Subject: Low tape-guided tugger and parts cart

We run parts supply in assembly halls, with our own machines and fitters. People still push carts of up to half a tonne between store and line. We want a low driverless tugger that follows magnetic tape, with a shelved parts cart to tow behind it. The tape and 125 kHz floor tags are already laid. We need 300 sets a year.

The train weighs up to 500 kg, and 450 kg of that may lie on one cart's low shelf. It should run at 40 m/min or more on level floor, climb short 2 % ramps, cross 5 mm steps and take right-angle corners of 1 m radius. The coupling must hold 400 N. At a station the tugger must let go of the cart by itself; a person may push the next one on.

Alone, the tugger passes under conveyors 400 mm high and parks in 2 m bays. Neither vehicle may exceed 600 mm in width, with everything that swivels turned out. Tugger and empty cart together must stay under 210 kg for our hoist.

It works an eight-hour shift at about 130 W on average, on 24 V, and must recharge within three hours. It must stop within 1 m for a person, with detection to EN ISO 3691-4. If it dies, one person must be able to push it aside.

We pay for every repair, so wearing parts should come from ordinary dealers. One fitter changes the batteries alone and lifts no more than 15 kg. Shelves are washed weekly.

We can pay about €9,500 a set. Your workshop cuts, bends, welds and machines steel. At this number it can't pay for press or casting dies, and skilled welders are scarce.

---

## What the train asks of the floor

I take the tugger at about 130 kg and rolling resistance at 2 %. The full train then needs 630 × 9.81 × 0.02 = 124 N on the level, and twice that, 247 N, on a 2 % ramp. The coupling must hold 400 N.

In a right-angle corner of 1 m radius the cart swings to about 45° behind the tugger. Its pull then tries to turn the tugger and tip it over. That settles the layout.

## Where to drive, steer and hitch

| Question | Option | Result |
|---|---|---|
| Drive | Two fixed drive wheels, steering by speed difference | With the hitch 0.78 m behind them, a 200 N pull at 45° turns the body with 111 N m. Wheels 560 mm apart, at 200 N each, give 112 N m with nothing left to pull. Loses |
| | One steered wheel | On a ramp one wheel must give 247 N × 0.075 m = 18.5 N m, so it takes a bigger drive and a steering gearmotor as well. Loses on price |
| | **Swivelling two-wheel unit, fixed wheels under the hitch** | The rear wheels take the side pull; speed difference turns the unit |
| Battery | Lead, used to 60 % | 1,040 Wh / 0.6 / 24 V = 72 Ah, about 24 kg a block. Over the 15 kg lift |
| | **Lithium iron phosphate** | Two 8 kg blocks, 1,536 Wh |
| Coupling | Electromagnet | Drops the cart when power fails |
| | **Pin raised by springs, lowered by a motor** | Holds without power |

From the front come the electrics, drive unit, battery bay and tail. The tow pin stands 782 mm behind the drive axle, directly over the rear axle.

## Keeping the drive wheels pressed down

Rigidly mounted drive wheels would unload in a dip. The drive unit therefore slides on six 20 mm posts, 18 mm down and 13 mm up. Four springs give 118 N each. With about 29 kg of drive unit, the tyres carry 4 × 118 + 29 × 9.81 = 756 N. A 400 N pull needs a grip of 0.53.

That pull acts 220 mm below the middle of the post bushes: 400 × 0.22 / 6 = 14.7 N m on each. Long bushes bear 27 N m.

A rocker pin lets the wheels roll 3° each way, so both stay on the floor. The unit swivels 90° each way in two 32007 taper roller bearings; a long corner of 1 m radius needs asin(782 / 1,000) = 51°.

A worm gearmotor lifts the wheels 12 mm clear for pushing. With the power dead, a hand lever frees each brake instead.

| Axis | Needed | Available |
|---|---|---|
| Each wheel, level | 124 / 2 × 0.075 = 4.7 N m | 7.6 N m rated |
| Each wheel, 2 % ramp | 247 / 2 × 0.075 = 9.3 N m | 15 N m peak |
| Lift crank, 16 mm | (4 × 145 + 284) × 0.016 = 13.8 N m | 20 N m |
| Pin crank, 25 mm | (59 N springs less weight + 60 N friction) × 0.025 = 3.0 N m | 3.5 N m |

The drive gearmotors turn 150 mm wheels at 100 rpm through 1:1 chains. Each axle runs in two 6204 bearings. The wheel's load alone puts 378 × 103 / 40 = 973 N on the outer one; the chain's pull comes on top.

## Coupling without aiming

The 30 mm pin drops 50 mm, clear of the drawbar tongue. Under 400 N, 32 mm above its bush, it bends at about 5 MPa. The tongue's 36 mm eye leaves 3 mm all round, too little for a person pushing half a tonne to aim at. An acetal funnel leads the tongue's round nose into a seat with 0.5 mm of play. Funnel and socket turn with the cart; the pull goes straight from tongue to pin.

## An open battery bay in a stiff body

The bay is open above and on the right, so that the tray slides out 110 mm and each battery is lifted out singly. That cuts away most of the right wall beside it. A 10 mm floor and a closed channel along the left wall restore stiffness. The floor's 11 kg also lies low and rests mostly on the rear wheels, where it resists tipping.

## A narrow cart with a heavy shelf

The shelf is 745 mm long between post centres. Carried only at its ends, a 25 × 25 × 1.2 rail would see 2,207 N × 745 / 8 / 865 mm³ = 238 MPa, above the yield of 304 stainless. Stubs under the middle bearer and the middle posts halve the span, and the rail drops to about 53 MPa, or 58 MPa at its bolt hole.

The goods put 450 × 765 / 960 / 2 = 179 kg on each rear castor, before the cart's own weight. These castors are rated 300 kg.

## Pieces and how they are made

| Pieces | Material | Process and what it asks |
|---|---|---|
| Chassis walls and floors | S235, 4 mm; bay floor 10 mm | Laser, some bent, welded; tabs in the side walls' slots save jig work; no dies |
| Bridge for the post bushes | S235, 10 mm | Both lands milled in one set-up after welding |
| Drive frame | S235, 8 mm | Laser; tabs in slots save jig work; seats bored after welding |
| Axles, kingpin, axle and kingpin housings | C45 | Turned; bearing seats cut in one chucking where possible |
| Swivel fork, pin block | Aluminium 6061-T6 | Milled |
| Tow pin, posts | Hardened shaft steel | Bought ground, cut and drilled |
| Funnel, tray runners | Acetal | Milled |
| Steering sensor's gears | Acetal | Turned, teeth hobbed |
| Cart frame | S235 tube, 30 mm | Sawn, welded, coated |
| Rack | Stainless 304 | Sawn tube and sheet, welded; no paint to wear off in washing |

Motors, drive wheels, chains, bearings, castors, batteries, switchgear and sensors are bought in common sizes.

## Cables that turn with the wheels

Two 7 mm motor cables and the 5 mm guide-sensor cable rise through the kingpin's 24 mm bore and make a loop above it. Three grommets take the cables through the front bulkhead. The panel's leads have a service loop, so it can be laid on the deck still connected.

## Building and mending

1. Break the laser-cut edges, weld the chassis, mill the bridge, coat.
2. Fit the nose castors and lift.
3. Build the drive unit on the bench and raise it from below.
4. Lower in the tow-pin module; fit rear wheels, electrics and tray.
5. Close the covers and couple the cart.

With the tugger jacked up, a worn drive wheel comes off outward after one screw and a cap. Hub and tyre are changed as one piece.

## Check against the brief

| Target | Verdict |
|---|---|
| 500 kg at 40 m/min | Met on straights: 47 m/min, 124 N of 203 N rated. Corners are taken at 0.3 m/s, or 18 m/min |
| 2 % ramps | To be tested: above the steady rating, so short ramps only |
| 5 mm steps | On the run to be tested. Missed from a standstill: the loaded cart's rear wheels need 380 × 9.81 × √(50² − 45²) / 45 = 1,805 N, and the drive peaks at 400 N. The buyer must be asked for wedges at the steps |
| 450 kg on the low shelf | To be tested: shelf and long rails depend on the props |
| 400 N at the coupling | Pin met: 5 MPa, where even S235 bears 235 MPa; the right side wall beside the bay to be tested |
| Automatic release | Met: 50 mm pin stroke puts the pin's top at 286 mm, 20 mm below the tongue, for 3.0 of 3.5 N m |
| 1 m corners | Steering met: 51° of 90°. Tipping on level floor to be tested: 200 × 0.312 × sin 45° = 44 N m against an estimated 66 N m. Missed on a crest: the ballast has still to be sized |
| Width 600 mm | Met: tugger 446 mm as twice its furthest reach, cart 2 × (205 + 89) = 588 mm with its castors turned out |
| Height 400 mm, length 2 m | Met: 360 mm and 1,728 mm |
| 210 kg | To be weighed with ballast: 175 kg specified, up to 189 kg estimated without it |
| Eight hours on 24 V | Met: 1,536 / 130 = 11.8 h when new, 9.5 h when worn to 80 % |
| Three-hour charge | Met after a shift, with a separate 20 A charger: 1,040 Wh / (25.6 V × 20 A) = 2.0 h |
| Stop within 1 m | To be tested: 0.16 m delay + 0.40 m braking = 0.56 m on the level; also down a 2 % ramp, where braking takes longer |
| EN ISO 3691-4 detection | To be assessed; the scanner is PL d |
| Tape and tags | Guide sensor and 125 kHz reader fitted; reading to be tested |
| Pushed aside when dead | To be tested with both brake levers over |
| Ordinary spares | Met for bearings, chains, castors, motors and drive wheels. No dealer would have a tyred hub of our own, so the axle is long enough for a bought 150 mm wheel with a keyed bore, its grip to be tested. Funnel, tray runners and the steering sensor's two gears are ours; each set comes with drawings from which any plastics dealer can mill the first two and a gear shop can cut the gears |
| 15 kg lift | Met: 8 kg a battery |
| No press or casting dies | Met; the tyres come on the bought wheels |
| Few skilled welders | Missed in part: tabs help in the drive frame and the chassis, but chassis, cart frame and rack are large weldments. Cart frame and rack must go to a contractor with a welding robot, whose price and room for 300 sets a year are still to be asked |
| Weekly washing | The rack is bare stainless; water in its drilled tubes to be tested |
| €9,500 | Not costed: bought parts, workshop hours and contract welding must be added up before release; passive steering, laser-cut plates and stock drives serve it |

Some weak spots stay open. On a crest the tipping margin shrinks, so corners belong on level floor. But the tape is already laid, so ballast must go low over the rear wheels, as much as a tip test on the worst crest asks; the hoist leaves 210 − 189 = 21 kg for it. With castors 170 mm from the middle and a post 1.48 m high, an empty cart of 50 kg would tip at 50 × 9.81 × 0.17 / 1.48 = 56 N sideways at the top. So the castors stand 205 mm out, which leaves 12 mm of the 600 mm for welding errors, and no post is higher than 1.29 m. With the swivel castors turned inward, the stance is 186 mm halfway along, and the cart, now 53 kg, tips at 53 × 9.81 × 0.186 / 1.29 = 75 N. It is therefore pushed from its ends. A knock from the side could still throw it on someone: a tip test with the swivel castors turned inward must settle how much further the posts come down. The detent leaves the empty socket some play, so one person must try pushing a loaded cart on; if the tongue misses, the funnel needs a wider mouth. Spanner room at the cart's castor nuts must be tried.

The model below has neither the ballast nor posts lower than 1.29 m. Both tip tests, the buyer's answer on wedges, the costing and the contractor's price and room for welding hold up its release.

design.py (build123d, millimetres) builds the pieces and their assembly, and ends with product, the parts list, where each made piece names the folder of its shop programs. Its other words: bodies: what moves as one, the first standing still; joins: how the copies of a body hold; joints: a tree, each at 0 in the pose drawn; stops: copies that meet at the end of a range; couples: gears, screws, belts and cables; followers: pushed along until they touch; rolls: how it runs on the floor; springs: their two ends; cables: drawn only; order: each copy with the way it comes from, and how far; show: about six seconds of the product at work; along: threaded on before the wire is fixed; bends: pressed aside as the other moves; carries: the load of its use; yearly: how many are made in a year; spec: the ratings, loads, sizes and flows of such a product; drives: what moves each axis; tools: tool points with their payload; tolerances: datums, sizes and fits that matter, by piece. Part 1 of 5:

FILE: design.py
"""Low-profile tape-guided tugger AGV with its parts cart. x forward, y left, z up; the origin is on the floor under the drive axle."""

import math

from build123d import *


# Body
WIDTH = 340
WALL = 4  # sides, bulkheads and floors
INSIDE = WIDTH / 2 - WALL
TOP = 283  # the covers lie on this edge
SKIRT = 36
TAIL_END = -949
BAY_REAR = -713
BAY_FRONT = -290
CREASE = 280  # the control panel slopes from here
NOSE = 600
NOSE_TOP = 251
SLOPE = math.degrees(math.atan2(TOP - NOSE_TOP, NOSE - CREASE))
PANEL_L = round(math.hypot(TOP - NOSE_TOP, NOSE - CREASE), 1)
LEDGE_Z = 100  # underside of the nose ledge
LEDGE_END = 715
LIP_TOP = 130
RAMP = ((505, 40), (543, LEDGE_Z))  # the nose floor rises to the ledge
ARCH_TOP, ARCH_HALF, ARCH_FOOT = 160, 138, 222
TAIL_EAR = ((TAIL_END - 4, 166), (-992, 114), (-966, 77), (-725, SKIRT))
SILL_TOP = 55
LEFT_WALL_TOP = 235  # the bay's left wall
TAIL_FLOOR_Z = 125
TAIL_FLOOR_END, TAIL_LIP_Z = -982, 103
LIP_NOTCH, LIP_NOTCH_Y = (16, 10), 50
RIB_X, RIB_T, RIB_H = -843, 6, 25  # under the tail floor, behind the rear wheels
BAY_FLOOR_Z = 41
BAY_FLOOR_T = 10  # it stiffens the open bay and helps to keep both rear wheels down in curves; behind the skirt
BAY_FLOOR_TOP = BAY_FLOOR_Z + BAY_FLOOR_T
CHANNEL_TOP = 131
NOSE_FLOOR_Z = RAMP[0][1]
SIDE_PLUGS = ((187, 240), (-236, 106))
PLUG_HOLE = 30
NOTCH_Z, NOTCH_W, NOTCH_R = (196, 272), 30, 8  # the battery cable enters the drive section here
GROMMET_HOLE, GROMMET_BORE, LEAD_HOLE, LEAD_BORE = 34, 28, 12, 8
LOOM_Y, LOOM_Z = 145, 165  # tail loom through the bay's bulkheads
NOSE_WAYS = ((-LOOM_Y, 205), (0, 205), (LOOM_Y, 205))  # power, drive and signal cables
HOOKS_X, HOOK_Z, HOOK_W, HOOK_T, HOOK_REACH, HOOK_H, HOOK_R = (-102, 130), 186, 12, 3, 35, 26, 5  # they keep the looms off the wheels

# Covers
COVER = 2
RAIL_W, RAIL_T = 20, 6
RAIL_Y = INSIDE - RAIL_W / 2
RAIL_END = 20  # from a rail's end to its first screw
DECK_RAIL, PANEL_RAIL, TAIL_RAIL = (540, 3), (300, 3), (210, 2)  # length, screws
DECK_MID = (BAY_FRONT + CREASE) / 2
TAIL_MID = (TAIL_END + BAY_REAR) / 2
SOUNDER_X, SOUNDER_PITCH = 222, 63
SIGHT_X, SIGHT_HOLE = -57, 20  # over the lift plate, to gauge the suspension's height
BUTTON_HOLE, LAMP_HOLE = 22.3, 16.2
STOP_AT, START_AT, HALT_AT, KEY_AT = (142, 30), (142, -22), (142, -72), (142, -122)  # down the slope, and across
LAMPS_AT = ((50, 40), (50, 75), (50, 110))
DISPLAY_AT, DISPLAY_CUT, DISPLAY_PITCH = (72, -58), (62, 88), (64, 98)
HOOD_X, HOOD_END, HOOD_TOP, HOOD_W = NOSE - WALL, 682, 274, 124

# Hitch socket and tow pin
PIN_X = -782
PIN_D, PIN_L, PIN_STROKE, PIN_TRAVEL = 30, 228, 50, 52  # the slots end beyond the crank's reach
PIN_Z = 108  # the raised pin's lower end
PIN_HOLE = 34
SOCKET_T, SOCKET_W = 5, 124
SOCKET_X = (-900, -842, -748)  # mouth, keeper, front
THRUST_WASHER = (62, 90, 2)  # the socket swivels on it about the pin
COLLAR_D, COLLAR_FLANGE, COLLAR_T, COLLAR_PCD, COLLAR_PLAY = 61.4, 72, 4, 48, 0.4
SOCKET_Z = TOP + WALL + THRUST_WASHER[2] + SOCKET_T
MOUTH_TOP, KEEPER_TOP = 360, 331
SOCKET_FRONT = 50  # the base's edge, ahead of the pin
FUNNEL_T, FUNNEL_PLAY, FUNNEL_FRONT, FUNNEL_THROAT = 25, 0.5, 44, 45  # it leads the eye over the pin
FUNNEL_SCREWS = [(x, y) for x in (-45, 20) for y in (-38, 38)]
DETENT_X, DETENT_GAP, DETENT_SINK = PIN_X - 54, 0.4, 4.8  # a sprung ball keeps the empty socket pointing aft
FRAME_Z = TAIL_FLOOR_Z + 2 * WALL  # top of the pin frame's base
CHEEK_Y, CHEEK_HALF, CHEEK_TOP = 41, 60, 281
HEAD_Z, HEAD_T = 262, 8  # the plate that carries the linear bush
BUSH_D, BUSH_PCD = 45, 60
FOOT_BUSH_D, FOOT_BUSH_L, PIN_GUIDE_D, PIN_WAY = 34, 20, 50, 62  # the pin's second bush, in a ring that reaches through the tail floor
BLOCK_Z, BLOCK_H, BLOCK_HALF, BLOCK_X, BLOCK_BORE = 186, 27, 40, (-42, 24), 30.03
CROSS_BOLT_Z, CROSS_BOLT_HOLE = BLOCK_Z + BLOCK_H / 2, 8.2  # an M8 bolt goes through block and pin
GUIDE_Z, ANCHOR_Z, ANCHOR_STEP, SPRING_Y = 195, 275, 9, 56
TRIP_Y, TRIP_Z, TRIP_HEAD = 35.5, 209, 7
PIN_ROLLER_D, PIN_STUD_SIZE, PIN_CRANK_T = 16, (6, 8, 16), 15  # KR16; its stud's diameter, plain length and whole length
ROLLER_W = 11
PIN_CRANK_X = -58
PIN_CRANK_Z = BLOCK_Z + BLOCK_H + PIN_ROLLER_D / 2 - PIN_STROKE / 2
PIN_MOTOR_HOLES = [(x, y) for x in (-35, 13) for y in (-15, 15)]
ANCHOR_ROW = [ANCHOR_Z - k * ANCHOR_STEP for k in (0, 2, 3)]
PIN_SPRING_D, PIN_SPRING_WIRE, PIN_SPRING_FREE, PIN_SPRING_COILS = 20, 1.6, 65, 24  # 16 N each
PIN_SPRING_TENSION = 5  # N, wound into the closed coils
HOOK_POST = 8  # the guide screws and anchors that the hooks lie round
PIN_SPRING_Z = GUIDE_Z - (HOOK_POST + PIN_SPRING_WIRE) / 2
PIN_SPRING_L = ANCHOR_Z - GUIDE_Z + HOOK_POST + PIN_SPRING_WIRE
SWITCH_T, SWITCH_HOLES = 10.3, ((-11.1, 5.15), (11.1, -5.15))  # V3 microswitch
SWITCH_HINGE, SWITCH_LEVER = (-8, 7.6), (28, 4.4, 0.4)
SWITCH_REACH = 9  # from its middle to the pressed lever
SWITCH_FREE, SWITCH_SPARE = 10.3, 1.2  # degrees: the tip is pressed 5 mm; it trips within 4, and has 5.6 in all
PIN_SWITCH_X = 45
PIN_SWITCHES = ((TRIP_Z + TRIP_HEAD / 2 + SWITCH_REACH, -1), (TRIP_Z - PIN_STROKE - TRIP_HEAD / 2 - SWITCH_REACH, 1))  # height, and the way the lever faces

# Idle wheels
NOSE_CASTOR_X, NOSE_CASTOR_Y = 668, 128
NOSE_CASTOR = dict(d=75, w=25, h=100, plate=(77, 67, 2.5), holes=(61.5, 51.5), trail=30, hub=32, axle=8, race=(50, 9))
CART_CASTOR = dict(d=100, w=32, h=128, plate=(100, 85, 3), holes=(80, 60), trail=38, hub=44, axle=10, race=(64, 10))
REAR_WHEEL_D, REAR_WHEEL_Y, REAR_WHEEL_HOLES = 100, 120, (80, 60)
FIXED_CASTOR_H = TAIL_FLOOR_Z  # under the tail and the rear of the cart
REAR_CASTOR = dict(w=32, hub=40, axle=10, plate=2.5)
CART_FIXED_CASTOR = dict(w=40, hub=45, axle=12, plate=4)  # the rated load on the low shelf puts 190 kg on each

# Battery bay
BAY_MID = (BAY_REAR + BAY_FRONT) / 2
BATTERY = (166, 260, 180)
BATTERY_X, BATTERY_Y = 84, -10  # from the bay's middle
TERMINAL = (60, 70)
TRAY_T, TRAY_Z, TRAY_LIP = 4, 60, 20
TRAY_HALF, TRAY_Y = 174, (-147, 127)
TRAY_BACK, TRAY_BACK_W = 185, 290  # the tall wall behind the batteries
UPRIGHT_X, UPRIGHT_W, UPRIGHT_H = 79, 12, 140
HANDLE_D, HANDLE_L = 10, 176
RUNNER_X, RUNNER_L, RUNNER_RIB = (134, TRAY_HALF + 1, 204), 270, 16
RUNNER_LEAD = (5, 20)  # the rib's lead-in
RUNNER_SCREWS, RUNNER_SINK = (-100, 0, 100), 1
TRAY_RAIL, TRAY_RAIL_Z = (30, 260, 6), 68  # along each side of the tray, under a latch lug
LATCH_X, LATCH_Y = TRAY_HALF + TRAY_RAIL[0] / 2, -128
LUG_GAP, LATCH_LUG, LUG_FRONT = 2.5, (35, 130, 16), 20  # over the rail
LATCH_Z = TRAY_RAIL_Z + TRAY_RAIL[2] + LUG_GAP
LATCH_T, LUG_OFFSET = LATCH_LUG[2], (BAY_FRONT - BAY_REAR - LATCH_LUG[0]) / 2 - LATCH_X
LUG_SCREWS, LUG_THREAD, LUG_FLOAT_HOLE = (-80, -32), 12, 11  # a lug floats 2.5 each way; it is tightened on a shim, with the tray home and latched
LUG_WASHER = (6.4, 17, 3)  # DIN 6340
LATCH_SLOT = (14, 8)  # across the rail, for the 5 mm pin
TRAY_OUT = 110  # it ends on two screws, 30 before its weight would pass the runners' ends; the batteries are lifted out one at a time
TRAY_STOP_Y, TRAY_STOP_D, TRAY_STOP_SLOT, TRAY_STOP_SPARE = -56, 8, 12, 3
CLAMP_W, CLAMP_T, CLAMP_REACH, CLAMP_DROP = 76, 3, 36, 32  # it holds both batteries down
CLAMP_SCREWS, CLAMP_SCREW_Z, PAD_X, PAD_Y = (-22, 22), 228, 22, 104
PAD_D, PAD_T, PAD_SQUEEZE = 20, 5, 0.7
CLAMP_Z = TRAY_Z + TRAY_T + BATTERY[2] + PAD_T - PAD_SQUEEZE
PLUG_X, PLUG_Z, PLUG_PITCH = -90, 212, 56
CLIP_BORE, CLIP_W, CLIP_T, CLIP_REACH = 11.2, 10, 1.2, 14  # two P-clips hold the battery cable
CLIP_AXIS = CLIP_BORE / 2 + CLIP_T
CLAMP_TONGUE_W, CLAMP_CLIP_Y, CLAMP_CLIP_PAD = 12, 12, 36  # one sits on a tongue of the clamp, amid the batteries
NOTCH_CLIP, NOTCH_CLIP_SLOPE = (-262, 226), 20  # the other on the side plate, just inside the notch
NOTCH_CLIP_SCREW = (NOTCH_CLIP[0] + CLIP_REACH * math.sin(math.radians(NOTCH_CLIP_SLOPE)), NOTCH_CLIP[1] + CLIP_REACH * math.cos(math.radians(NOTCH_CLIP_SLOPE)))

# Drive unit
WHEEL_D, WHEEL_W, TRACK = 150, 40, 260.7
AXLE_Z = WHEEL_D / 2
RIM_D, DISH_D = 128, 110
AXLE_D, KEY_W = 20, 6
PLATE_Y, PLATE_T = 70, 8  # drive side plate
PLATE_X, PLATE_HALF = (-60, 178), 48
CROSS_X, TAB_W, TAB_PLAY = 45, 24, 0.4  # tabs in slots place the cross plates for welding
HOUSING_D, HOUSING_PCD = 56, 70
AXLE_BEARINGS = (20, 60)  # from the middle plane
CHAIN_PITCH, CHAIN_LINKS, SPROCKET_TEETH = 9.525, 38, 15  # 06B-1
CHAIN_Y, SPROCKET_T, SPROCKET_L = 88, 5.3, 25
MOTOR_X = (CHAIN_LINKS - SPROCKET_TEETH) / 2 * CHAIN_PITCH
MOTOR_PCD, TENSION = 104, 4
HUB_Y = (CHAIN_Y - SPROCKET_T / 2 + SPROCKET_L, (TRACK + WHEEL_W) / 2)  # the bought wheel's hub is as long as its tread is wide
GUARD_T, GUARD_X, GUARD_PITCH, GUARD_Y = 2, 169, 40, 116
SHROUD_R, SHROUD_L, SHROUD_H = 45, 150, 19  # the band round the chain
BRACKET_T, GUIDE_X, GUIDE_T, GUIDE_SINK, GUIDE_DROP, GUIDE_PITCH = 3, 184, 17, 7, 39, 110
BRAKE_END, RELEASE_L, RELEASE_RANGE = -148, 52, 60  # the brake's hand lever, reached through the far wheel arch
ROCKER_D, ROCKER_RANGE, ROCKER_STOP_Z, ROCKER_STOP_HOLE = 16, 3, 30, 13.2
FORK_HALF, FORK_LEG, FORK_W, FORK_WEB, FORK_DROP = 42.8, 12, 48, 10, 18
BUSH_PRESS = 0.04
ROCKER_FLANGE, ROCKER_SHIM = 1, (16, 22, 1)  # DIN 988; picked from 0.5 to 1.5 thick to leave 0.2 a side
FORK_SCREWS = (2 * FORK_HALF - FORK_LEG, 28)
KINGPIN_Z, KINGPIN_D, KINGPIN_BORE, PILOT_D = 128, 35, 24, 34
TAPER_OD, TAPER_T, TAPER_Z = 62, 18, (148, 174)  # 32007
CONE_SEAT = KINGPIN_D - 0.02  # both cones slide on by hand, and the nut clamps them on their spacer
SWIVEL_D, SWIVEL_PCD = 76, 94
SWIVEL_RANGE, STOP_SLEEVE_D, STOP_SLEEVE_H, DOWEL_D = 90, 13, 9, 8
STOP_ANGLE = SWIVEL_RANGE + 2 * math.degrees(math.asin((STOP_SLEEVE_D + DOWEL_D) / 2 / SWIVEL_PCD))
GEAR_Z, GEAR_T, GEAR_H, GEAR_TEETH, PINION_TEETH, BACKLASH = 202, 6, 14, 72, 48, 0.1  # module 1
SENSOR_Y = (GEAR_TEETH + PINION_TEETH) / 2 + 0.2
SENSOR_Z, SENSOR_POSTS = 190, ((-22, 68), (22, 68))

# Suspension and lift
CARRIER_Z, CARRIER_T = 160, 10
CARRIER_TOP = CARRIER_Z + CARRIER_T
POST_D, POST_X, POST_Y, POST_L = 20, 62, 112, 102
DROOP, LIFT, BUMP = 18, 12, 13  # the bump stop lies beyond the crank's reach
LIFT_THROW = 16
LIFT_ANGLE = round(math.degrees(math.asin(1 - LIFT / LIFT_THROW)), 2)  # above level, where the roller meets the plate
SEAT_D, SEAT_DEPTH, SEAT_RIM = 43, 3, 27  # a post stands in each seat of the carrier, and a spring round the four outer ones
SEAT_Z = CARRIER_TOP - SEAT_DEPTH
POST_BUSH_D, POST_BUSH_L, POST_BUSH_PCD = 32, 80, 43  # LMK20LUU: each of the six bears 27 N m of tilt; 400 N of pull asks 15, and a skid 22
POST_FLANGE, POST_FLANGE_T, POST_FLANGE_SINK = 42, 8, 5.1
POST_BUSH_HOLE = 33  # each bush finds its post before it is screwed down
BRIDGE_T, BRIDGE_X, BRIDGE_WINDOW = 10, (-85, 115), (85, 88)  # the window's front edge and half its width
LAND, LAND_Y, LAND_R, LAND_DEPTH = (168, 55), 107, 8, 1  # both lands of the bushes are milled in one set-up, after welding
BRIDGE_CLAMPS = [(x, y) for x in (-POST_X, 100) for y in (-141, 141)]  # it is screwed down here for milling
LAND_Z = SEAT_Z + BUMP + POST_BUSH_L - POST_FLANGE_T
BRIDGE_Z = LAND_Z + LAND_DEPTH - BRIDGE_T
SPRING_D, SPRING_WIRE, SPRING_FREE, SPRING_COILS = 41, 3.2, 130, 9  # 118 N each, 750 N on the tyres and 590 at full droop: the peak pull needs a floor with a grip of 0.53
SPRING_L = BRIDGE_Z - SEAT_Z
PILLAR_D, PILLAR_L, PILLARS = 16, 79, ((-53, -45), (-53, 45))
LIFT_PLATE_Z, LIFT_PLATE_T, LIFT_PLATE_X = CARRIER_TOP + PILLAR_L, 8, (-93, -63, -40)  # ends of its lugs and of its bar
DROOP_LUG_Y = (60, 76)  # these land in the crossbar's notches
CROSSBAR_T, CROSSBAR_Z, CROSSBAR_WAY = 6, (195, TOP - RAIL_T), (33, 30)
LIFT_ROLLER_D, LIFT_STUD_SIZE = 19, (8, 10, 20)  # KR19
LIFT_Z = LIFT_PLATE_Z - LIFT_ROLLER_D / 2 + LIFT - LIFT_THROW
LIFT_BEARING_D, LIFT_BEARING_OD, LIFT_BEARING_W = 25, 52, 20.6  # 3205: it bears the crank, so that the gearbox gives torque only
LIFT_HOUSING_D, LIFT_HOUSING_L, LIFT_PILOT = 90, 28, 4
LIFT_CRANK_D, LIFT_CRANK_Z, LIFT_SHAFT_D = 54, (29, 55), 14  # the disc's faces, from the gearbox
LIFT_MOTOR_PITCH, LIFT_SHAFT_JOURNAL, LIFT_TRIP_Z = 56, 17, 40.5
LIFT_TRIP_R, LIFT_TRIP_HEAD = 35, 2.75  # the trip screw's crown; it is set, and locked by its nut
LIFT_SWITCH = (LIFT_TRIP_R + SWITCH_REACH, 18)

# Electrics
TRAY_PLATE_X, TRAY_PLATE_HALF, TRAY_PLATE_T = (288, 498), 142, 4
STANDOFF_H, STANDOFF_STUD = 10, 6
GEAR_PLATE_Z = NOSE_FLOOR_Z + WALL + STANDOFF_H
GEAR_PLATE_TOP = GEAR_PLATE_Z + TRAY_PLATE_T
GEAR_PLATE_POSTS = [(x, y) for x in (300, 400) for y in (-134, 134)] + [(488, -134), (488, 134)]
BOARD, BOARD_X = (110, 160, 1.6), 348
BOARD_HOLES = [(x, y) for x in (-51, 51) for y in (-72, -24, 24, 72)]
BOARD_POSTS = [(BOARD_X + x, y) for x, y in BOARD_HOLES]
BOARD_Z = GEAR_PLATE_TOP + STANDOFF_H
PLUG_ROWS = (  # the board's sockets from right to left: the rear row, the front row
    ("lift motor", "lift down", "right driver", "guide", "left driver", "steering", "lift up", "pin down", "pin up", "pin motor", "sounder"),
    ("auxiliary", "halt", "display", "start", "scanner", "relay", "red lamp", "amber lamp", "green lamp", "reader", "radio", "supply"))
BOARD_PLUGS = {name: (x, 12 * k - 6 * (len(row) - 1)) for x, row in zip((-40, 40), PLUG_ROWS) for k, name in enumerate(row)}
DRIVER_X, DRIVER_Y, DRIVER_PITCH = 350, 106, 110
DIN_X, DIN_L, DIN_H, DIN_SCREWS = 455, 252, 7.5, (-110, 0, 110)  # EN 60715 rail 35 x 7.5
BREAKERS = {"Main breaker": -119, "Drive breaker": -101, "Auxiliary breaker": -83, "Control breaker": -65}  # their handles stand through the nose wall
BREAKER_Y, BREAKER_Z, BREAKER_SIZE, BREAKER_WINDOW = -92, 175, (18, 44, 68), (73, 46)
BREAKER_RAIL_L, BREAKER_SCREWS, BREAKER_POST = 100, (-44, 44), 55
BREAKER_X = NOSE - WALL - BREAKER_POST - 1 + DIN_H  # the face of their rail
CHARGE_AT, CHARGE_DEPTH = (130, 150), 26
READER_AT, READER_PITCH, READER_WAY = (350, 110), 70, (350, 155)
SCANNER_Z, SCANNER_PITCH, SCANNER_CASE, SCANNER_DROP, SCANNER_WINDOW_H = 215, 56, (80, 80, 55), 16, 40
AERIAL_AT = (110, 200)
BUMPER_Z, BUMPER_SCREWS, BUMPER_WAY = 119, (-70, 0, 70), 35

# Cart
CART_X, CART_L, CART_Y = -1920, 1350, 205  # with its castors turned out, the cart is 588 wide
TUBE, TUBE_WALL, HEAVY_WALL = 30, 1.5, 3  # the legs and the rails that they are welded to are heavy
CART_LEVELS = (315, 380)
CART_LEG_X, CART_SPACER_X, CART_FOOT_T = 480, 230, 6
CART_END_X = (CART_L - TUBE) / 2
END_PLATE_T = 5
DRAWBAR, DRAWBAR_Z, DRAWBAR_END = (100, 30, 3), 318, -960
TONGUE_W, TONGUE_T, TONGUE_X, EYE_D = 54, 12, -1120, 36  # the eye leaves the pin 3 all round; funnel and collar take 0.8 of it
TONGUE_SCREWS, TONGUE_ACCESS = (-1095, -1045), 18
HINGE_D, HINGE_HOLE, HINGE_TAIL, HINGE_GAP = 16, 16.25, 20, 1.5  # the drawbar pitches on a pin, so that all four castors stay down
HINGE_W, HINGE_L, HINGE_EAR = 112, 100, (45, 353, 322)  # the bracket; its ears' level length, top and low end
BUFFER_D, BUFFER_H, BUFFER_ARM, BUFFER_SAG = 25, 20, 60, 1  # the loose drawbar lies level on it
CLEVIS_X, CLEVIS_Z, CLEVIS_L, CLEVIS_W = 65, (295, 445), 90, 80
CLEVIS_CHEEK_Z, CLEVIS_CHEEK_T = 350, 3
RACK, RACK_WALL, SHELF_T = 25, 1.2, 1.2
RACK_Z = CART_LEVELS[1] + TUBE / 2
POSTS_X = (-2577.5, -1832.5, -1277.5)
POSTS_TOP, BACK_RAIL_Z = (1090, 1285, 1290), 705
RACK_LEVELS = (RACK_Z + RACK / 2, 478.5, 680, 902.5, 1100, 1272.5)
BEARERS, STUB_Y = 5, 145  # cross tubes under the low shelf; stubs prop the middle one and the middle posts
RACK_MID = (POSTS_X[0] + POSTS_X[2]) / 2
RACK_BOLT_X, CRUSH_D, CRUSH_L, CRUSH_HOLE, WASHER_T = (-2480, -1375), 9, TUBE + RACK - 0.2, 9.2, 1.6
SHELVES_Z = tuple(RACK_LEVELS[k] + RACK / 2 for k in (0, 1, 3))
BIN_WALL, EDGING_H, DEEP_EDGING_H, BIN_W = 4, 36, 50, 308
SPOT_D, SPOT_DEPTH = 16, 1  # the weld spots that close a bin's flaps
SEAM_X, SEAM_W = 39, 3  # where the short sleeve's board meets itself
QUIVER_D, QUIVER_L, QUIVER_TILT, HOLDER_T = 64, (490, 560), 18, 2  # rear and front card tube
REAR_QUIVER_Y, REAR_QUIVER_Z, REAR_RING_H = -185, 555, 150

# Ways for a piece's own z
UP, DOWN, FORE, AFT, LEFT, RIGHT = (0, 0, 0), (180, 0, 0), (0, 90, 0), (0, -90, 0), (-90, 0, 0), (90, 0, 0)
ON, UNDER = (Align.CENTER, Align.CENTER, Align.MIN), (Align.CENTER, Align.CENTER, Align.MAX)
PITCH = {3: 0.5, 4: 0.7, 5: 0.8, 6: 1, 8: 1.25, 10: 1.5}
SINK = 2.24  # countersunk head, in diameters


def outline(plane, points, radius=0):
    """A polygon on the plane, with its corners rounded."""
    with BuildSketch(plane) as shape:
        Polygon(*points, align=None)
        if radius:
            fillet(shape.vertices(), radius)
    return shape.sketch


def turned(points):
    """Half the section of a piece that is round about z, as (radius, z)."""
    return outline(Plane.XZ, points)


def folded(plane, line, thick, radius):
    """The section of a bent sheet: one face follows the line, the metal lies to its left."""
    ways = [(Vector(b) - Vector(a)).normalized() for a, b in zip(line, line[1:])]
    lefts = [Vector(-w.Y, w.X) for w in ways]
    mitres = [lefts[0], *[(a + b) / (1 + a.dot(b)) for a, b in zip(lefts, lefts[1:])], lefts[-1]]
    other = [Vector(p) + m * thick for p, m in zip(line, mitres)]
    with BuildSketch(plane) as shape:
        Polygon(*line, *[(p.X, p.Y) for p in other[::-1]], align=None)
        for k in range(1, len(line) - 1):
            left_turn = ways[k - 1].cross(ways[k]).Z > 0
            for corner, inner in ((other[k], left_turn), (Vector(line[k]), not left_turn)):
                fillet(shape.vertices().sort_by_distance(corner)[0], radius if inner else radius + thick)
    return shape.sketch


def tapped(d, depth):
    """The room of a blind thread from z = 0 down, with the core hole's run-out and point."""
    core, floor = round(d - PITCH[d], 1) / 2, depth + 2 * PITCH[d]
    with BuildPart() as room:
        revolve(turned([(0, 0), (d / 2, 0), (d / 2, -depth), (core, -depth), (core, -floor), (0, -floor - 0.6 * core)]), Axis.Z)
    return room.part


def grid(pitch, about=(0, 0)):
    return [(about[0] + i * pitch[0] / 2, about[1] + j * pitch[1] / 2) for i in (-1, 1) for j in (-1, 1)]


def ring_of(pcd, angles):
    return [(pcd / 2 * math.cos(math.radians(a)), pcd / 2 * math.sin(math.radians(a))) for a in angles]


def rail_screws(rail):
    length, count = rail
    return [RAIL_END - length / 2 + k * (length - 2 * RAIL_END) / (count - 1) for k in range(count)]


SQUARE, DIAGONAL = (0, 90, 180, 270), (45, 135, 225, 315)
SPRING_POSTS = grid((2 * POST_X, 2 * POST_Y))
POSTS = SPRING_POSTS + [(0, -POST_Y), (0, POST_Y)]
LANDS = ((0, -LAND_Y), (0, LAND_Y))
LUG_HOLES = [(y, LATCH_Z + LATCH_T / 2) for y in LUG_SCREWS]
POST_BUSH_SCREWS = [(x + dx, y + dy) for x, y in POSTS for dx, dy in ring_of(POST_BUSH_PCD, DIAGONAL)]
BREAKER_POSTS = [(BREAKER_Y + y, BREAKER_Z) for y in BREAKER_SCREWS]
COLLAR_SCREWS = [(PIN_X + x, y) for x, y in ring_of(COLLAR_PCD, SQUARE)]
NOSE_CASTOR_BOLTS = [p for s in (-1, 1) for p in grid(NOSE_CASTOR["holes"], (NOSE_CASTOR_X, s * NOSE_CASTOR_Y))]
REAR_WHEEL_BOLTS = [p for s in (-1, 1) for p in grid(REAR_WHEEL_HOLES, (PIN_X, s * REAR_WHEEL_Y))]
FRAME_BOLT_Y = REAR_WHEEL_Y - REAR_WHEEL_HOLES[1] / 2
RUNNER_Y = sum(TRAY_Y) / 2
RUNNER_SCREW_X = RUNNER_X[0] + 20
RUNNER_SCREWS_AT = [(BAY_MID + s * RUNNER_SCREW_X, RUNNER_Y + y) for s in (-1, 1) for y in RUNNER_SCREWS]
DECK_SCREWS = [(DECK_MID + x, s * RAIL_Y) for s in (-1, 1) for x in rail_screws(DECK_RAIL)]
PANEL_SCREWS = [(PANEL_L / 2 + x, s * RAIL_Y) for s in (-1, 1) for x in rail_screws(PANEL_RAIL)]
TAIL_SCREWS = [(TAIL_MID + x, s * RAIL_Y) for s in (-1, 1) for x in rail_screws(TAIL_RAIL)]
PIN_SWITCH_HOLES = [(PIN_SWITCH_X - x, z + way * y) for z, way in PIN_SWITCHES for x, y in SWITCH_HOLES]
LIFT_SWITCH_HOLES = [(s * (LIFT_SWITCH[0] - y), LIFT_Z + x - LIFT_SWITCH[1]) for s in (-1, 1) for x, y in SWITCH_HOLES]
SIDE_TABS = {  # they place the plates in the side walls' slots for welding: middle along x and z, length and height
    "Tail bulkhead": (BAY_REAR - WALL / 2, 200, WALL, TAB_W), "Middle bulkhead": (BAY_FRONT + WALL / 2, 120, WALL, TAB_W),
    "Front bulkhead": (CREASE - WALL / 2, 150, WALL, TAB_W), "Nose wall": (NOSE - WALL / 2, 180, WALL, TAB_W),
    "Lift crossbar": (BRIDGE_X[0] - CROSSBAR_T / 2, 250, CROSSBAR_T, TAB_W), "Bridge": (sum(BRIDGE_X) / 2, BRIDGE_Z + BRIDGE_T / 2, TAB_W, BRIDGE_T),
    "Tail floor": (-900, TAIL_FLOOR_Z + WALL / 2, TAB_W, WALL), "Nose floor": (640, LEDGE_Z + WALL / 2, TAB_W, WALL)}


# ---------------------------------------------------------------- Chassis: one weldment, drawn in the vehicle's frame


def side_outline(bay_top):
    top = [(TAIL_END, TOP), (BAY_REAR, TOP), (BAY_REAR, bay_top), (BAY_FRONT, bay_top), (BAY_FRONT, TOP), (CREASE, TOP), (NOSE, NOSE_TOP)]
    nose = [(NOSE, LIP_TOP), (LEDGE_END, LIP_TOP), (LEDGE_END, LEDGE_Z), (RAMP[1][0] + 8, LEDGE_Z), (RAMP[0][0] + 8, SKIRT)]
    arch = [(ARCH_FOOT, SKIRT), (ARCH_HALF, ARCH_TOP), (-ARCH_HALF, ARCH_TOP), (-ARCH_FOOT, SKIRT)]
    return outline(Plane.XZ, [*top, *nose, *arch, *TAIL_EAR[::-1]], WALL)


def make_right_side_plate():
    with BuildPart() as side:
        extrude(side_outline(SILL_TOP), WALL, dir=(0, -1, 0))
        with BuildSketch(Plane.XZ):
            with Locations(*SIDE_PLUGS):
                Circle(PLUG_HOLE / 2)
            with Locations(NOTCH_CLIP_SCREW):
                Circle(4 / 2)  # M4, cable clip
            for x, z, length, height in SIDE_TABS.values():
                with Locations((x, z)):
                    Rectangle(length + TAB_PLAY, height + TAB_PLAY)
        extrude(amount=WALL, mode=Mode.SUBTRACT)
    return side.part


def make_left_side_plate():
    with BuildPart() as side:
        extrude(side_outline(LEFT_WALL_TOP), WALL, dir=(0, -1, 0))
        with BuildSketch(Plane.XZ):
            for x, z, length, height in SIDE_TABS.values():
                with Locations((x, z)):
                    Rectangle(length + TAB_PLAY, height + TAB_PLAY)
            with Locations(*SIDE_PLUGS):
                Circle(PLUG_HOLE / 2)
        extrude(amount=WALL, mode=Mode.SUBTRACT)
    return side.part


def across(low, high):
    """A plate's outline from one side wall to the other."""
    return outline(Plane.YZ, [(-INSIDE, low), (INSIDE, low), (INSIDE, high), (-INSIDE, high)])


def side_tabs(name, x=0, z=0):
    """The two tabs of a chassis plate that is drawn from (x, z); they end 1 short of the side walls' outer faces."""
    along, up, length, height = SIDE_TABS[name]
    with BuildPart() as tabs:
        with Locations((along - x, -INSIDE - 1, up - z), (along - x, INSIDE + 1, up - z)):
            Box(length, WALL, height)
    return tabs.part


def make_tail_bulkhead():
    with BuildPart() as wall:
        extrude(across(BAY_FLOOR_Z, TOP), WALL, dir=(1, 0, 0))
        add(side_tabs("Tail bulkhead", BAY_REAR - WALL))
        with BuildSketch(Plane.YZ):
            with Locations((LOOM_Y, LOOM_Z)):
                Circle(GROMMET_HOLE / 2)
            with Locations(*LUG_HOLES):
                Circle(LUG_FLOAT_HOLE / 2)
        extrude(amount=WALL, mode=Mode.SUBTRACT)
    return wall.part


def make_middle_bulkhead():
    with BuildPart() as wall:
        extrude(across(BAY_FLOOR_Z, TOP), WALL, dir=(1, 0, 0))
        add(side_tabs("Middle bulkhead", BAY_FRONT))
        with BuildSketch(Plane.YZ):
            with Locations((LOOM_Y, LOOM_Z)):
                Circle(GROMMET_HOLE / 2)
            with Locations(*LUG_HOLES):
                Circle(LUG_FLOAT_HOLE / 2)
            with Locations((-INSIDE, sum(NOTCH_Z) / 2)):
                RectangleRounded(2 * NOTCH_W, NOTCH_Z[1] - NOTCH_Z[0], NOTCH_R)
        extrude(amount=WALL, mode=Mode.SUBTRACT)
    return wall.part


def make_front_bulkhead():
    with BuildPart() as wall:
        extrude(across(NOSE_FLOOR_Z, TOP), WALL, dir=(1, 0, 0))
        add(side_tabs("Front bulkhead", CREASE - WALL))
        with BuildSketch(Plane.YZ):
            with Locations(*NOSE_WAYS):
                Circle(GROMMET_HOLE / 2)
        extrude(amount=WALL, mode=Mode.SUBTRACT)
    return wall.part


def make_nose_wall():
    with BuildPart() as wall:
        extrude(across(LEDGE_Z + WALL, NOSE_TOP), WALL, dir=(1, 0, 0))
        add(side_tabs("Nose wall", NOSE - WALL))
        with BuildSketch(Plane.YZ):
            with Locations(*[(s * SCANNER_PITCH / 2, SCANNER_Z) for s in (-1, 1)]):
                Circle(5.5 / 2)
            with Locations((0, SCANNER_Z), (BUMPER_WAY, BUMPER_Z)):
                Circle(LEAD_HOLE / 2)
            with Locations(AERIAL_AT):
                Circle(8.4 / 2)
            with Locations(CHARGE_AT):
                Circle(BUTTON_HOLE / 2)
            with Locations((BREAKER_Y, BREAKER_Z)):
                RectangleRounded(*BREAKER_WINDOW, 0.5)  # DIN 43880 modules
            with Locations(*BREAKER_POSTS):
                Circle(4 / 2)  # M4
        extrude(amount=WALL, mode=Mode.SUBTRACT)
    return wall.part


def make_tail_floor():
    with BuildPart() as floor:
        extrude(folded(Plane.XZ, [(BAY_REAR - WALL, TAIL_FLOOR_Z + WALL), (TAIL_FLOOR_END, TAIL_FLOOR_Z + WALL), (TAIL_FLOOR_END, TAIL_LIP_Z)], WALL, WALL), INSIDE, both=True)
        add(side_tabs("Tail floor"))
        with Locations(*[(x, y, TAIL_FLOOR_Z) for x, y in REAR_WHEEL_BOLTS]):
            Hole(9 / 2, 2 * WALL)
        with Locations((PIN_X, 0, TAIL_FLOOR_Z)):
            Hole(PIN_WAY / 2, 2 * WALL)
        with BuildSketch(Plane.YZ.offset(TAIL_FLOOR_END)):
            with Locations((-LIP_NOTCH_Y, TAIL_LIP_Z), (LIP_NOTCH_Y, TAIL_LIP_Z)):
                RectangleRounded(LIP_NOTCH[0], 2 * LIP_NOTCH[1], WALL)
        extrude(amount=WALL, mode=Mode.SUBTRACT)
    return floor.part


def make_tail_rib():
    with BuildPart() as rib:
        Box(RIB_T, 2 * INSIDE, RIB_H)
    return rib.part


def make_bay_floor():
    with BuildPart() as floor:
        with BuildSketch(Plane.XY.offset(BAY_FLOOR_Z)):
            with Locations((BAY_MID, 0)):
                Rectangle(BAY_FRONT - BAY_REAR, 2 * INSIDE)
            with Locations(*RUNNER_SCREWS_AT):
                Circle(4 / 2, mode=Mode.SUBTRACT)  # M4
        extrude(amount=BAY_FLOOR_T)
    return floor.part


def make_channel_wall():  # it closes a box that keeps the open bay from twisting, bears the tail loom and stops the tray
    with BuildPart() as wall:
        extrude(folded(Plane.YZ.offset(BAY_MID), [(INSIDE, CHANNEL_TOP), (TRAY_Y[1], CHANNEL_TOP), (TRAY_Y[1], BAY_FLOOR_TOP)], WALL, WALL), (BAY_FRONT - BAY_REAR) / 2, both=True)
        with Locations((BAY_MID, INSIDE - 12, CHANNEL_TOP)):
            Hole(6 / 2, WALL)  # vent
    return wall.part


def make_nose_floor():
    with BuildPart() as floor:
        extrude(folded(Plane.XZ, [(CREASE, NOSE_FLOOR_Z), *RAMP, (LEDGE_END, LEDGE_Z), (LEDGE_END, LIP_TOP)], WALL, WALL), INSIDE, both=True)
        add(side_tabs("Nose floor"))
        with Locations(*[(x, y, LEDGE_Z) for x, y in NOSE_CASTOR_BOLTS]):
            Hole(9 / 2, WALL)
        with Locations(*[(x, y, NOSE_FLOOR_Z) for x, y in GEAR_PLATE_POSTS], *[(READER_AT[0] + s * READER_PITCH / 2, READER_AT[1], NOSE_FLOOR_Z) for s in (-1, 1)]):
            Hole(4 / 2, WALL)  # M4
        with Locations((*READER_WAY, NOSE_FLOOR_Z)):
            Hole(LEAD_HOLE / 2, WALL)
        with Locations(*[Location((LEDGE_END, y, BUMPER_Z), FORE) for y in BUMPER_SCREWS]):
            Hole(5.5 / 2, WALL)
        with Locations(Location((LEDGE_END, BUMPER_WAY, BUMPER_Z), FORE)):
            Hole(8 / 2, WALL)
    return floor.part


def make_bridge():
    with BuildPart() as bridge:
        with BuildSketch():
            with Locations((sum(BRIDGE_X) / 2, 0)):
                Rectangle(BRIDGE_X[1] - BRIDGE_X[0], 2 * INSIDE)
            with Locations((BRIDGE_X[0], 0)):
                RectangleRounded(2 * (BRIDGE_WINDOW[0] - BRIDGE_X[0]), 2 * BRIDGE_WINDOW[1], 20, mode=Mode.SUBTRACT)  # room for cables, lift plate and crank
            with Locations(*POSTS):
                Circle(POST_BUSH_HOLE / 2, mode=Mode.SUBTRACT)
            with Locations(*BRIDGE_CLAMPS):
                Circle(8 / 2, mode=Mode.SUBTRACT)
            with Locations(*POST_BUSH_SCREWS):
                Circle(5 / 2, mode=Mode.SUBTRACT)  # M5
        extrude(amount=BRIDGE_T)
        with BuildSketch(Plane.XY.offset(BRIDGE_T)):
            with Locations(*LANDS):
                RectangleRounded(*LAND, LAND_R)
        extrude(amount=-LAND_DEPTH, mode=Mode.SUBTRACT)
        add(side_tabs("Bridge", z=BRIDGE_Z))
    return bridge.part


def make_lift_crossbar():
    with BuildPart() as bar:
        extrude(across(*CROSSBAR_Z), CROSSBAR_T, dir=(1, 0, 0))
        add(side_tabs("Lift crossbar", BRIDGE_X[0] - CROSSBAR_T))
        with BuildSketch(Plane.YZ):
            with Locations((-INSIDE, CROSSBAR_Z[0]), (INSIDE, CROSSBAR_Z[0])):
                RectangleRounded(2 * CROSSBAR_WAY[0], 2 * CROSSBAR_WAY[1], 6)  # cable ways
            with Locations(*[(s * sum(DROOP_LUG_Y) / 2, CROSSBAR_Z[1]) for s in (-1, 1)]):
                RectangleRounded(DROOP_LUG_Y[1] - DROOP_LUG_Y[0] + 6, 2 * (CROSSBAR_Z[1] - LIFT_PLATE_Z + DROOP), 2)  # droop stops
            with Locations((0, LIFT_Z)):
                Circle(LIFT_CRANK_D / 2 + 1)
                with GridLocations(LIFT_MOTOR_PITCH, LIFT_MOTOR_PITCH, 2, 2):
                    Circle(6.6 / 2)
            with Locations(*LIFT_SWITCH_HOLES):
                Circle(3 / 2)  # M3
        extrude(amount=CROSSBAR_T, mode=Mode.SUBTRACT)
    return bar.part


def make_cable_hook():
    with BuildPart() as hook:
        extrude(folded(Plane.XZ, [(0, HOOK_H), (0, 0), (HOOK_REACH, 0), (HOOK_REACH, HOOK_H)], HOOK_T, HOOK_R), HOOK_W / 2, both=True)
    return hook.part


def cover_rail(rail):
    with BuildPart() as bar:
        Box(rail[0], RAIL_W, RAIL_T, align=UNDER)
        with Locations(*[(x, 0) for x in rail_screws(rail)]):
            Hole(5 / 2)  # M5
    return bar.part


def make_deck_rail():
    return cover_rail(DECK_RAIL)


def make_panel_rail():
    return cover_rail(PANEL_RAIL)


def make_tail_rail():
    return cover_rail(TAIL_RAIL)


# ---------------------------------------------------------------- Covers and hitch socket


def make_deck_cover():
    with BuildPart() as cover:
        with BuildSketch():
            with Locations((DECK_MID, 0)):
                RectangleRounded(CREASE - BAY_FRONT - 0.6, WIDTH, 2)
            with Locations(*DECK_SCREWS):
                Circle(6 / 2, mode=Mode.SUBTRACT)
            with Locations((SIGHT_X, 0)):
                Circle(SIGHT_HOLE / 2, mode=Mode.SUBTRACT)
            with Locations((SOUNDER_X, 0)):
                with GridLocations(SOUNDER_PITCH, SOUNDER_PITCH, 2, 2):
                    Circle(4.5 / 2, mode=Mode.SUBTRACT)
            for radius, half in ((13, 22), (22.5, 32), (32, 36)):  # the sounder's grille
                for a in SQUARE:
                    start, mid, end = [Vector(SOUNDER_X, 0) + Vector(p) for p in ring_of(2 * radius, (a - half, a, a + half))]
                    SlotArc(Edge.make_three_point_arc(start, mid, end), 7, mode=Mode.SUBTRACT)
        extrude(amount=COVER)
    return cover.part


def make_control_panel():
    with BuildPart() as panel:
        with BuildSketch():
            with Locations((PANEL_L / 2, 0)):
                RectangleRounded(PANEL_L - 0.6, WIDTH, 2)
            with Locations((PANEL_L, 0)):
                RectangleRounded(2 * WALL + 4, HOOD_W + 4, 1, mode=Mode.SUBTRACT)  # round the hood's foot
            with Locations(*PANEL_SCREWS):
                Circle(6 / 2, mode=Mode.SUBTRACT)
            with Locations(STOP_AT, START_AT, HALT_AT, KEY_AT):
                Circle(BUTTON_HOLE / 2, mode=Mode.SUBTRACT)  # IEC 60947-5-1 22 mm controls
            with Locations(*LAMPS_AT):
                Circle(LAMP_HOLE / 2, mode=Mode.SUBTRACT)
            with Locations(DISPLAY_AT):
                RectangleRounded(*DISPLAY_CUT, 1, mode=Mode.SUBTRACT)
                with GridLocations(*DISPLAY_PITCH, 2, 2):
                    Circle(3.4 / 2, mode=Mode.SUBTRACT)
        extrude(amount=COVER)
    return panel.part


def make_scanner_hood():  # butt-welded on the nose wall, and dressed flush
    with BuildPart() as hood:
        extrude(folded(Plane.XZ, [(HOOD_END, HOOD_TOP), (HOOD_X, HOOD_TOP), (HOOD_X, NOSE_TOP)], WALL, WALL), HOOD_W / 2, both=True)
        fillet(hood.edges().filter_by(Axis.Z).group_by(Axis.X)[-1], 45)
    return hood.part


def make_tail_lid():
    with BuildPart() as lid:
        extrude(folded(Plane.XZ, [(BAY_REAR, TOP + WALL), (TAIL_END - 5, TOP + WALL), (TAIL_END - 5, TOP - 19)], WALL, WALL), WIDTH / 2, both=True)
        with BuildSketch(Plane.XY.offset(TOP)):
            with Locations(*TAIL_SCREWS):
                Circle(6 / 2)
            with Locations((PIN_X, 0)):
                Circle(PIN_HOLE / 2)
            with Locations((DETENT_X, 0)):
                Circle(10 / 2)  # M10
        extrude(amount=WALL, mode=Mode.SUBTRACT)
        with Locations(*[Location((x, y, TOP), DOWN) for x, y in COLLAR_SCREWS]):
            CounterSinkHole(5.5 / 2, 5 * SINK / 2, WALL, counter_sink_angle=90)
    return lid.part


COLLAR_NECK = THRUST_WASHER[2] + SOCKET_T + COLLAR_PLAY
COLLAR_H = COLLAR_NECK + COLLAR_T
COLLAR_SECTION = [(PIN_HOLE / 2 + 0.5, 0), (COLLAR_D / 2 - 0.5, 0), (COLLAR_D / 2, 0.5), (COLLAR_D / 2, COLLAR_NECK), (COLLAR_FLANGE / 2, COLLAR_NECK), (COLLAR_FLANGE / 2, COLLAR_H - 2), (COLLAR_FLANGE / 2 - 2, COLLAR_H),
                  (PIN_HOLE / 2 + 0.5, COLLAR_H), (PIN_HOLE / 2, COLLAR_H - 0.5), (PIN_HOLE / 2, 0.5)]


def make_socket_collar():
    with BuildPart() as collar:
        revolve(turned(COLLAR_SECTION), Axis.Z)
        with Locations(*ring_of(COLLAR_PCD, SQUARE)):
            Hole(5 / 2)  # M5
    return collar.part


def make_socket_base():
    front = PIN_X + SOCKET_FRONT
    with BuildPart() as base:
        with BuildSketch():
            with Locations(((SOCKET_X[0] + front) / 2, 0)):
                RectangleRounded(front - SOCKET_X[0], SOCKET_W + 40, 8)
            with Locations((PIN_X, 0)):
                Circle(THRUST_WASHER[0] / 2, mode=Mode.SUBTRACT)
        extrude(amount=-SOCKET_T)
        with Locations(Location((DETENT_X, 0, -SOCKET_T), DOWN)):
            CounterSinkHole(3 / 2, DETENT_SINK / 2, counter_sink_angle=90)
    return base.part


def socket_arch(top):
    half, high = SOCKET_W / 2, top - SOCKET_Z
    return folded(Plane.YZ, [(half, 0), (half, high), (-half, high), (-half, 0)], SOCKET_T, SOCKET_T)


def make_socket_mouth():
    with BuildPart() as mouth:
        extrude(socket_arch(MOUTH_TOP), SOCKET_X[1] - SOCKET_X[0], dir=(1, 0, 0))
    return mouth.part


def make_socket_keeper():
    with BuildPart() as keeper:
        extrude(socket_arch(KEEPER_TOP), SOCKET_X[2] - SOCKET_X[1], dir=(1, 0, 0))
        with Locations((PIN_X - SOCKET_X[1], 0, KEEPER_TOP - SOCKET_Z)):
            Hole(EYE_D / 2, SOCKET_T)
            with Locations(*FUNNEL_SCREWS):
                CounterSinkHole(6.6 / 2, 6 * SINK / 2, SOCKET_T, counter_sink_angle=90)
    return keeper.part


FUNNEL_THREAD, FUNNEL_SEAT = 18, TONGUE_W / 2 + FUNNEL_PLAY
FUNNEL_MOUTH = (SOCKET_X[0] - PIN_X + 2, SOCKET_W / 2 - SOCKET_T - 3.5)  # the tip of a wing


def make_socket_funnel():  # about the pin; the tongue's round nose comes home in the seat
    (entry, mouth), keeper, side = FUNNEL_MOUTH, SOCKET_X[1] - PIN_X, SOCKET_W / 2 - 2 * SOCKET_T - 1
    half = [(FUNNEL_FRONT, side), (keeper, side), (keeper - 30, mouth + 3), (entry, mouth + 3), FUNNEL_MOUTH, (-FUNNEL_THROAT, FUNNEL_SEAT), (0, FUNNEL_SEAT)]
    with BuildPart() as funnel:
        with BuildSketch() as plan:
            Polygon(*half, *[(x, -y) for x, y in half[::-1]], align=None)
            fillet(plan.vertices().group_by(Axis.X)[-1], 12)
            fillet([v for v in plan.vertices() if v.X == keeper], 30)
            Circle(FUNNEL_SEAT, mode=Mode.SUBTRACT)
        extrude(amount=-FUNNEL_T)
        with Locations(*FUNNEL_SCREWS):
            add(tapped(6, FUNNEL_THREAD), mode=Mode.SUBTRACT)
    return funnel.part


# ---------------------------------------------------------------- Tow pin module, about the pin's axis


def make_pin_base():
    with BuildPart() as base:
        with BuildSketch():
            with Locations((-4, 0)):
                RectangleRounded(2 * CHEEK_HALF + 12, 2 * FRAME_BOLT_Y + 26, 6)
            with GridLocations(REAR_WHEEL_HOLES[0], 2 * FRAME_BOLT_Y, 2, 2):
                Circle(9 / 2, mode=Mode.SUBTRACT)
            Circle(FOOT_BUSH_D / 2 + 2, mode=Mode.SUBTRACT)
        extrude(amount=-WALL)
    return base.part


PIN_GUIDE_SECTION = [(FOOT_BUSH_D / 2, 0), (PIN_GUIDE_D / 2 - 1, 0), (PIN_GUIDE_D / 2, 1), (PIN_GUIDE_D / 2, FOOT_BUSH_L), (FOOT_BUSH_D / 2, FOOT_BUSH_L)]


def make_pin_guide():
    with BuildPart() as guide:
        revolve(turned(PIN_GUIDE_SECTION), Axis.Z)
    return guide.part

def make_pin_cheek():
    with BuildPart() as cheek:
        extrude(outline(Plane.XZ, [(-CHEEK_HALF, FRAME_Z), (CHEEK_HALF + 2, FRAME_Z), (CHEEK_HALF + 2, HEAD_Z - 15), (38, CHEEK_TOP), (-38, CHEEK_TOP), (-CHEEK_HALF, HEAD_Z - 15)]), WALL, dir=(0, -1, 0))
        with BuildSketch(Plane.XZ):
            with Locations((0, GUIDE_Z - PIN_TRAVEL / 2)):
                SlotOverall(PIN_TRAVEL + 8.4, 9, rotation=90)
            with Locations(*[(0, z) for z in ANCHOR_ROW]):
                Circle(4 / 2)  # M4: the row sets the springs' pull
            with Locations(*PIN_SWITCH_HOLES):
                SlotCenterToCenter(2, WALL, rotation=90)  # to set the switches
            with Locations((PIN_CRANK_X + 5, PIN_CRANK_Z)):
                Circle(6 / 2)  # for the key to the crank's set screw
        extrude(amount=WALL, mode=Mode.SUBTRACT)
    return cheek.part


def make_pin_head_plate():
    with BuildPart() as plate:
        with BuildSketch():
            Rectangle(76, 2 * CHEEK_Y)
            Circle(BUSH_D / 2, mode=Mode.SUBTRACT)
            with Locations(*ring_of(BUSH_PCD, DIAGONAL)):
                Circle(6 / 2, mode=Mode.SUBTRACT)  # M6
        extrude(amount=HEAD_T)
    return plate.part


def make_pin_motor_wall():
    with BuildPart() as wall:
        with BuildSketch(Plane.YZ):
            with Locations((0, FRAME_Z)):
                Rectangle(2 * (CHEEK_Y + WALL) + 6, 100, align=(Align.CENTER, Align.MIN))
            with Locations((0, PIN_CRANK_Z)):
                Circle(14 / 2, mode=Mode.SUBTRACT)
        extrude(amount=-WALL)
        with Locations(*[Location((0, -x, PIN_CRANK_Z + y), FORE) for x, y in PIN_MOTOR_HOLES]):
            CounterSinkHole(4.5 / 2, 4 * SINK / 2, counter_sink_angle=90)
    return wall.part


TOW_PIN_SECTION = [(0, 0), (PIN_D / 2 - 0.5, 0), (PIN_D / 2, 1), (PIN_D / 2, PIN_L - 4), (PIN_D / 2 - 3, PIN_L), (0, PIN_L)]


def make_tow_pin():
    with BuildPart() as pin:
        revolve(turned(TOW_PIN_SECTION), Axis.Z)
        with Locations(Location((0, 0, CROSS_BOLT_Z - PIN_Z), FORE)):
            Hole(CROSS_BOLT_HOLE / 2)
    return pin.part


def make_pin_block():
    with BuildPart() as block:
        with BuildSketch():
            with Locations((sum(BLOCK_X) / 2, 0)):
                RectangleRounded(BLOCK_X[1] - BLOCK_X[0], 2 * BLOCK_HALF, 1)
            Circle(BLOCK_BORE / 2, mode=Mode.SUBTRACT)
        extrude(amount=BLOCK_H)
        with Locations(Location((0, BLOCK_HALF, GUIDE_Z - BLOCK_Z), LEFT), Location((0, -BLOCK_HALF, GUIDE_Z - BLOCK_Z), RIGHT)):
            add(tapped(6, 13), mode=Mode.SUBTRACT)
        with Locations(Location((BLOCK_X[1], TRIP_Y, TRIP_Z - BLOCK_Z), FORE)):
            add(tapped(4, 10), mode=Mode.SUBTRACT)
        with Locations(Location((BLOCK_X[1], 0, CROSS_BOLT_Z - BLOCK_Z), FORE)):
            CounterBoreHole(8 / 2, CROSS_BOLT_HOLE / 2, BLOCK_X[1])  # clear ahead of the pin, M8 behind it
    return block.part


def make_pin_crank():
    with BuildPart() as crank:
        with BuildSketch():
            with Locations((PIN_STROKE / 4, 0)):
                SlotCenterToCenter(PIN_STROKE / 2, 22)
            Circle(8 / 2, mode=Mode.SUBTRACT)  # the motor's shaft
            with Locations((PIN_STROKE / 2, 0)):
                Circle(PIN_STUD_SIZE[0] / 2, mode=Mode.SUBTRACT)  # H7 for the stud's shank, then M6
        extrude(amount=PIN_CRANK_T)
        with Locations(Location((0, 11, 5), LEFT)):
            Hole(4 / 2, 11)  # M4 set screw on the shaft's flat
    return crank.part


def coil(outer, wire, length):
    with BuildPart() as spring:
        revolve(turned([(outer / 2 - wire, 0), (outer / 2, 0), (outer / 2, length), (outer / 2 - wire, length)]), Axis.Z)
    return spring.part


def make_pin_spring():
    with BuildPart() as spring:
        add(coil(PIN_SPRING_D, PIN_SPRING_WIRE, PIN_SPRING_L))
        with Locations(*[Location((0, 0, z - PIN_SPRING_Z), LEFT) for z in (GUIDE_Z, ANCHOR_Z)]):
            Hole(HOOK_POST / 2)  # the hooks' eyes
    return spring.part


# ---------------------------------------------------------------- Battery tray, about the bay's middle


def make_battery_tray():
    near, far, ends = *TRAY_Y, 2 * TRAY_T + 3
    with BuildPart() as tray:
        extrude(folded(Plane.YZ, [(near, TRAY_LIP), (near, 0), (far, 0), (far, TRAY_BACK)], TRAY_T, TRAY_T), TRAY_HALF - ends, both=True)
        with BuildSketch(Plane.XZ.offset(-far)):
            with Locations((-TRAY_HALF, TRAY_BACK), (TRAY_HALF, TRAY_BACK)):
                RectangleRounded(2 * TRAY_HALF - TRAY_BACK_W, 2 * (TRAY_BACK - TRAY_LIP), 10)
            with Locations(*[(PLUG_X + s * PLUG_PITCH / 2, PLUG_Z - TRAY_Z) for s in (-1, 1)]):
                Circle(4 / 2)  # M4
            with Locations(*[(x, CLAMP_SCREW_Z - TRAY_Z) for x in CLAMP_SCREWS]):
                Circle(5 / 2)  # M5
        extrude(amount=TRAY_T, mode=Mode.SUBTRACT)
        lips = [(-TRAY_HALF, TRAY_LIP), (-TRAY_HALF, 0), (TRAY_HALF, 0), (TRAY_HALF, TRAY_LIP)]
        extrude(folded(Plane.XZ.offset(-RUNNER_Y), lips, TRAY_T, TRAY_T), (far - near) / 2 - ends, both=True)
    return tray.part


def make_tray_upright():
    with BuildPart() as bar:
        Box(UPRIGHT_W, UPRIGHT_W, UPRIGHT_H)
    return bar.part


def make_tray_handle():
    with BuildPart() as handle:
        Cylinder(HANDLE_D / 2, HANDLE_L)
    return handle.part


def make_tray_rail():  # the same for both sides
    with BuildPart() as rail:
        with BuildSketch():
            RectangleRounded(*TRAY_RAIL[:2], 2)
            with Locations((0, LATCH_Y - RUNNER_Y)):
                SlotOverall(*LATCH_SLOT, mode=Mode.SUBTRACT)
            with Locations((0, TRAY_STOP_Y - RUNNER_Y + (TRAY_OUT - TRAY_STOP_SPARE) / 2)):
                SlotOverall(TRAY_OUT + TRAY_STOP_D + TRAY_STOP_SPARE, TRAY_STOP_SLOT, rotation=90, mode=Mode.SUBTRACT)
        extrude(amount=TRAY_RAIL[2])
    return rail.part


LUG_TAPS = [(LUG_OFFSET + LATCH_LUG[0] / 2, y - LATCH_Y, 0) for y in LUG_SCREWS]


def make_latch_lug():  # about the plunger; the other side's is turned over
    with BuildPart() as lug:
        with Locations((LUG_OFFSET, LATCH_LUG[1] / 2 - LUG_FRONT)):
            Box(*LATCH_LUG)
        Hole(10 / 2)  # M10 x 1
        with Locations((0, TRAY_STOP_Y - LATCH_Y)):
            Hole(TRAY_STOP_D / 2)  # M8
        with Locations(*[Location(at, FORE) for at in LUG_TAPS]):
            add(tapped(6, LUG_THREAD), mode=Mode.SUBTRACT)
    return lug.part


def make_battery_clamp():
    back = TRAY_Y[1] + CLAMP_T
    with BuildPart() as clamp:
        extrude(folded(Plane.YZ, [(back, CLAMP_Z - CLAMP_DROP), (back, CLAMP_Z + CLAMP_T), (TRAY_Y[1] - CLAMP_REACH, CLAMP_Z + CLAMP_T)], CLAMP_T, CLAMP_T), CLAMP_W / 2, both=True)
        with BuildSketch(Plane.XY.offset(CLAMP_Z)):
            with Locations((0, CLAMP_CLIP_Y)):
                Rectangle(CLAMP_TONGUE_W, TRAY_Y[1] - CLAMP_REACH - CLAMP_CLIP_Y, align=(Align.CENTER, Align.MIN))
                Circle(CLAMP_CLIP_PAD / 2)
                Circle(4 / 2, mode=Mode.SUBTRACT)  # M4
        extrude(amount=CLAMP_T)
        with BuildSketch(Plane.XZ.offset(-back)):
            with Locations(*[(x, CLAMP_SCREW_Z) for x in CLAMP_SCREWS]):
                SlotCenterToCenter(4, 5.5, rotation=90)  # it is pressed down, then tightened
        extrude(amount=CLAMP_T, mode=Mode.SUBTRACT)
    return clamp.part


RUNNER_SECTION = [(RUNNER_X[0], 0), (RUNNER_X[2], 0), (RUNNER_X[2], RUNNER_RIB), (RUNNER_X[1], RUNNER_RIB), (RUNNER_X[1], TRAY_Z - BAY_FLOOR_TOP), (RUNNER_X[0], TRAY_Z - BAY_FLOOR_TOP)]


def make_tray_runner():
    with BuildPart() as runner:
        extrude(outline(Plane.XZ, RUNNER_SECTION), RUNNER_L / 2, both=True)
        with Locations(*[(RUNNER_SCREW_X, y, TRAY_Z - BAY_FLOOR_TOP) for y in RUNNER_SCREWS]):
            CounterSinkHole(4.5 / 2, 4 * SINK / 2 + RUNNER_SINK, counter_sink_angle=90)
        for end in (-RUNNER_L / 2, RUNNER_L / 2):
            lead = [(RUNNER_X[1], end), (RUNNER_X[1] + RUNNER_LEAD[0], end), (RUNNER_X[1], end - math.copysign(RUNNER_LEAD[1], end))]
            extrude(outline(Plane.XY.offset(TRAY_Z - BAY_FLOOR_TOP), lead), RUNNER_RIB, dir=(0, 0, 1), mode=Mode.SUBTRACT)
    return runner.part
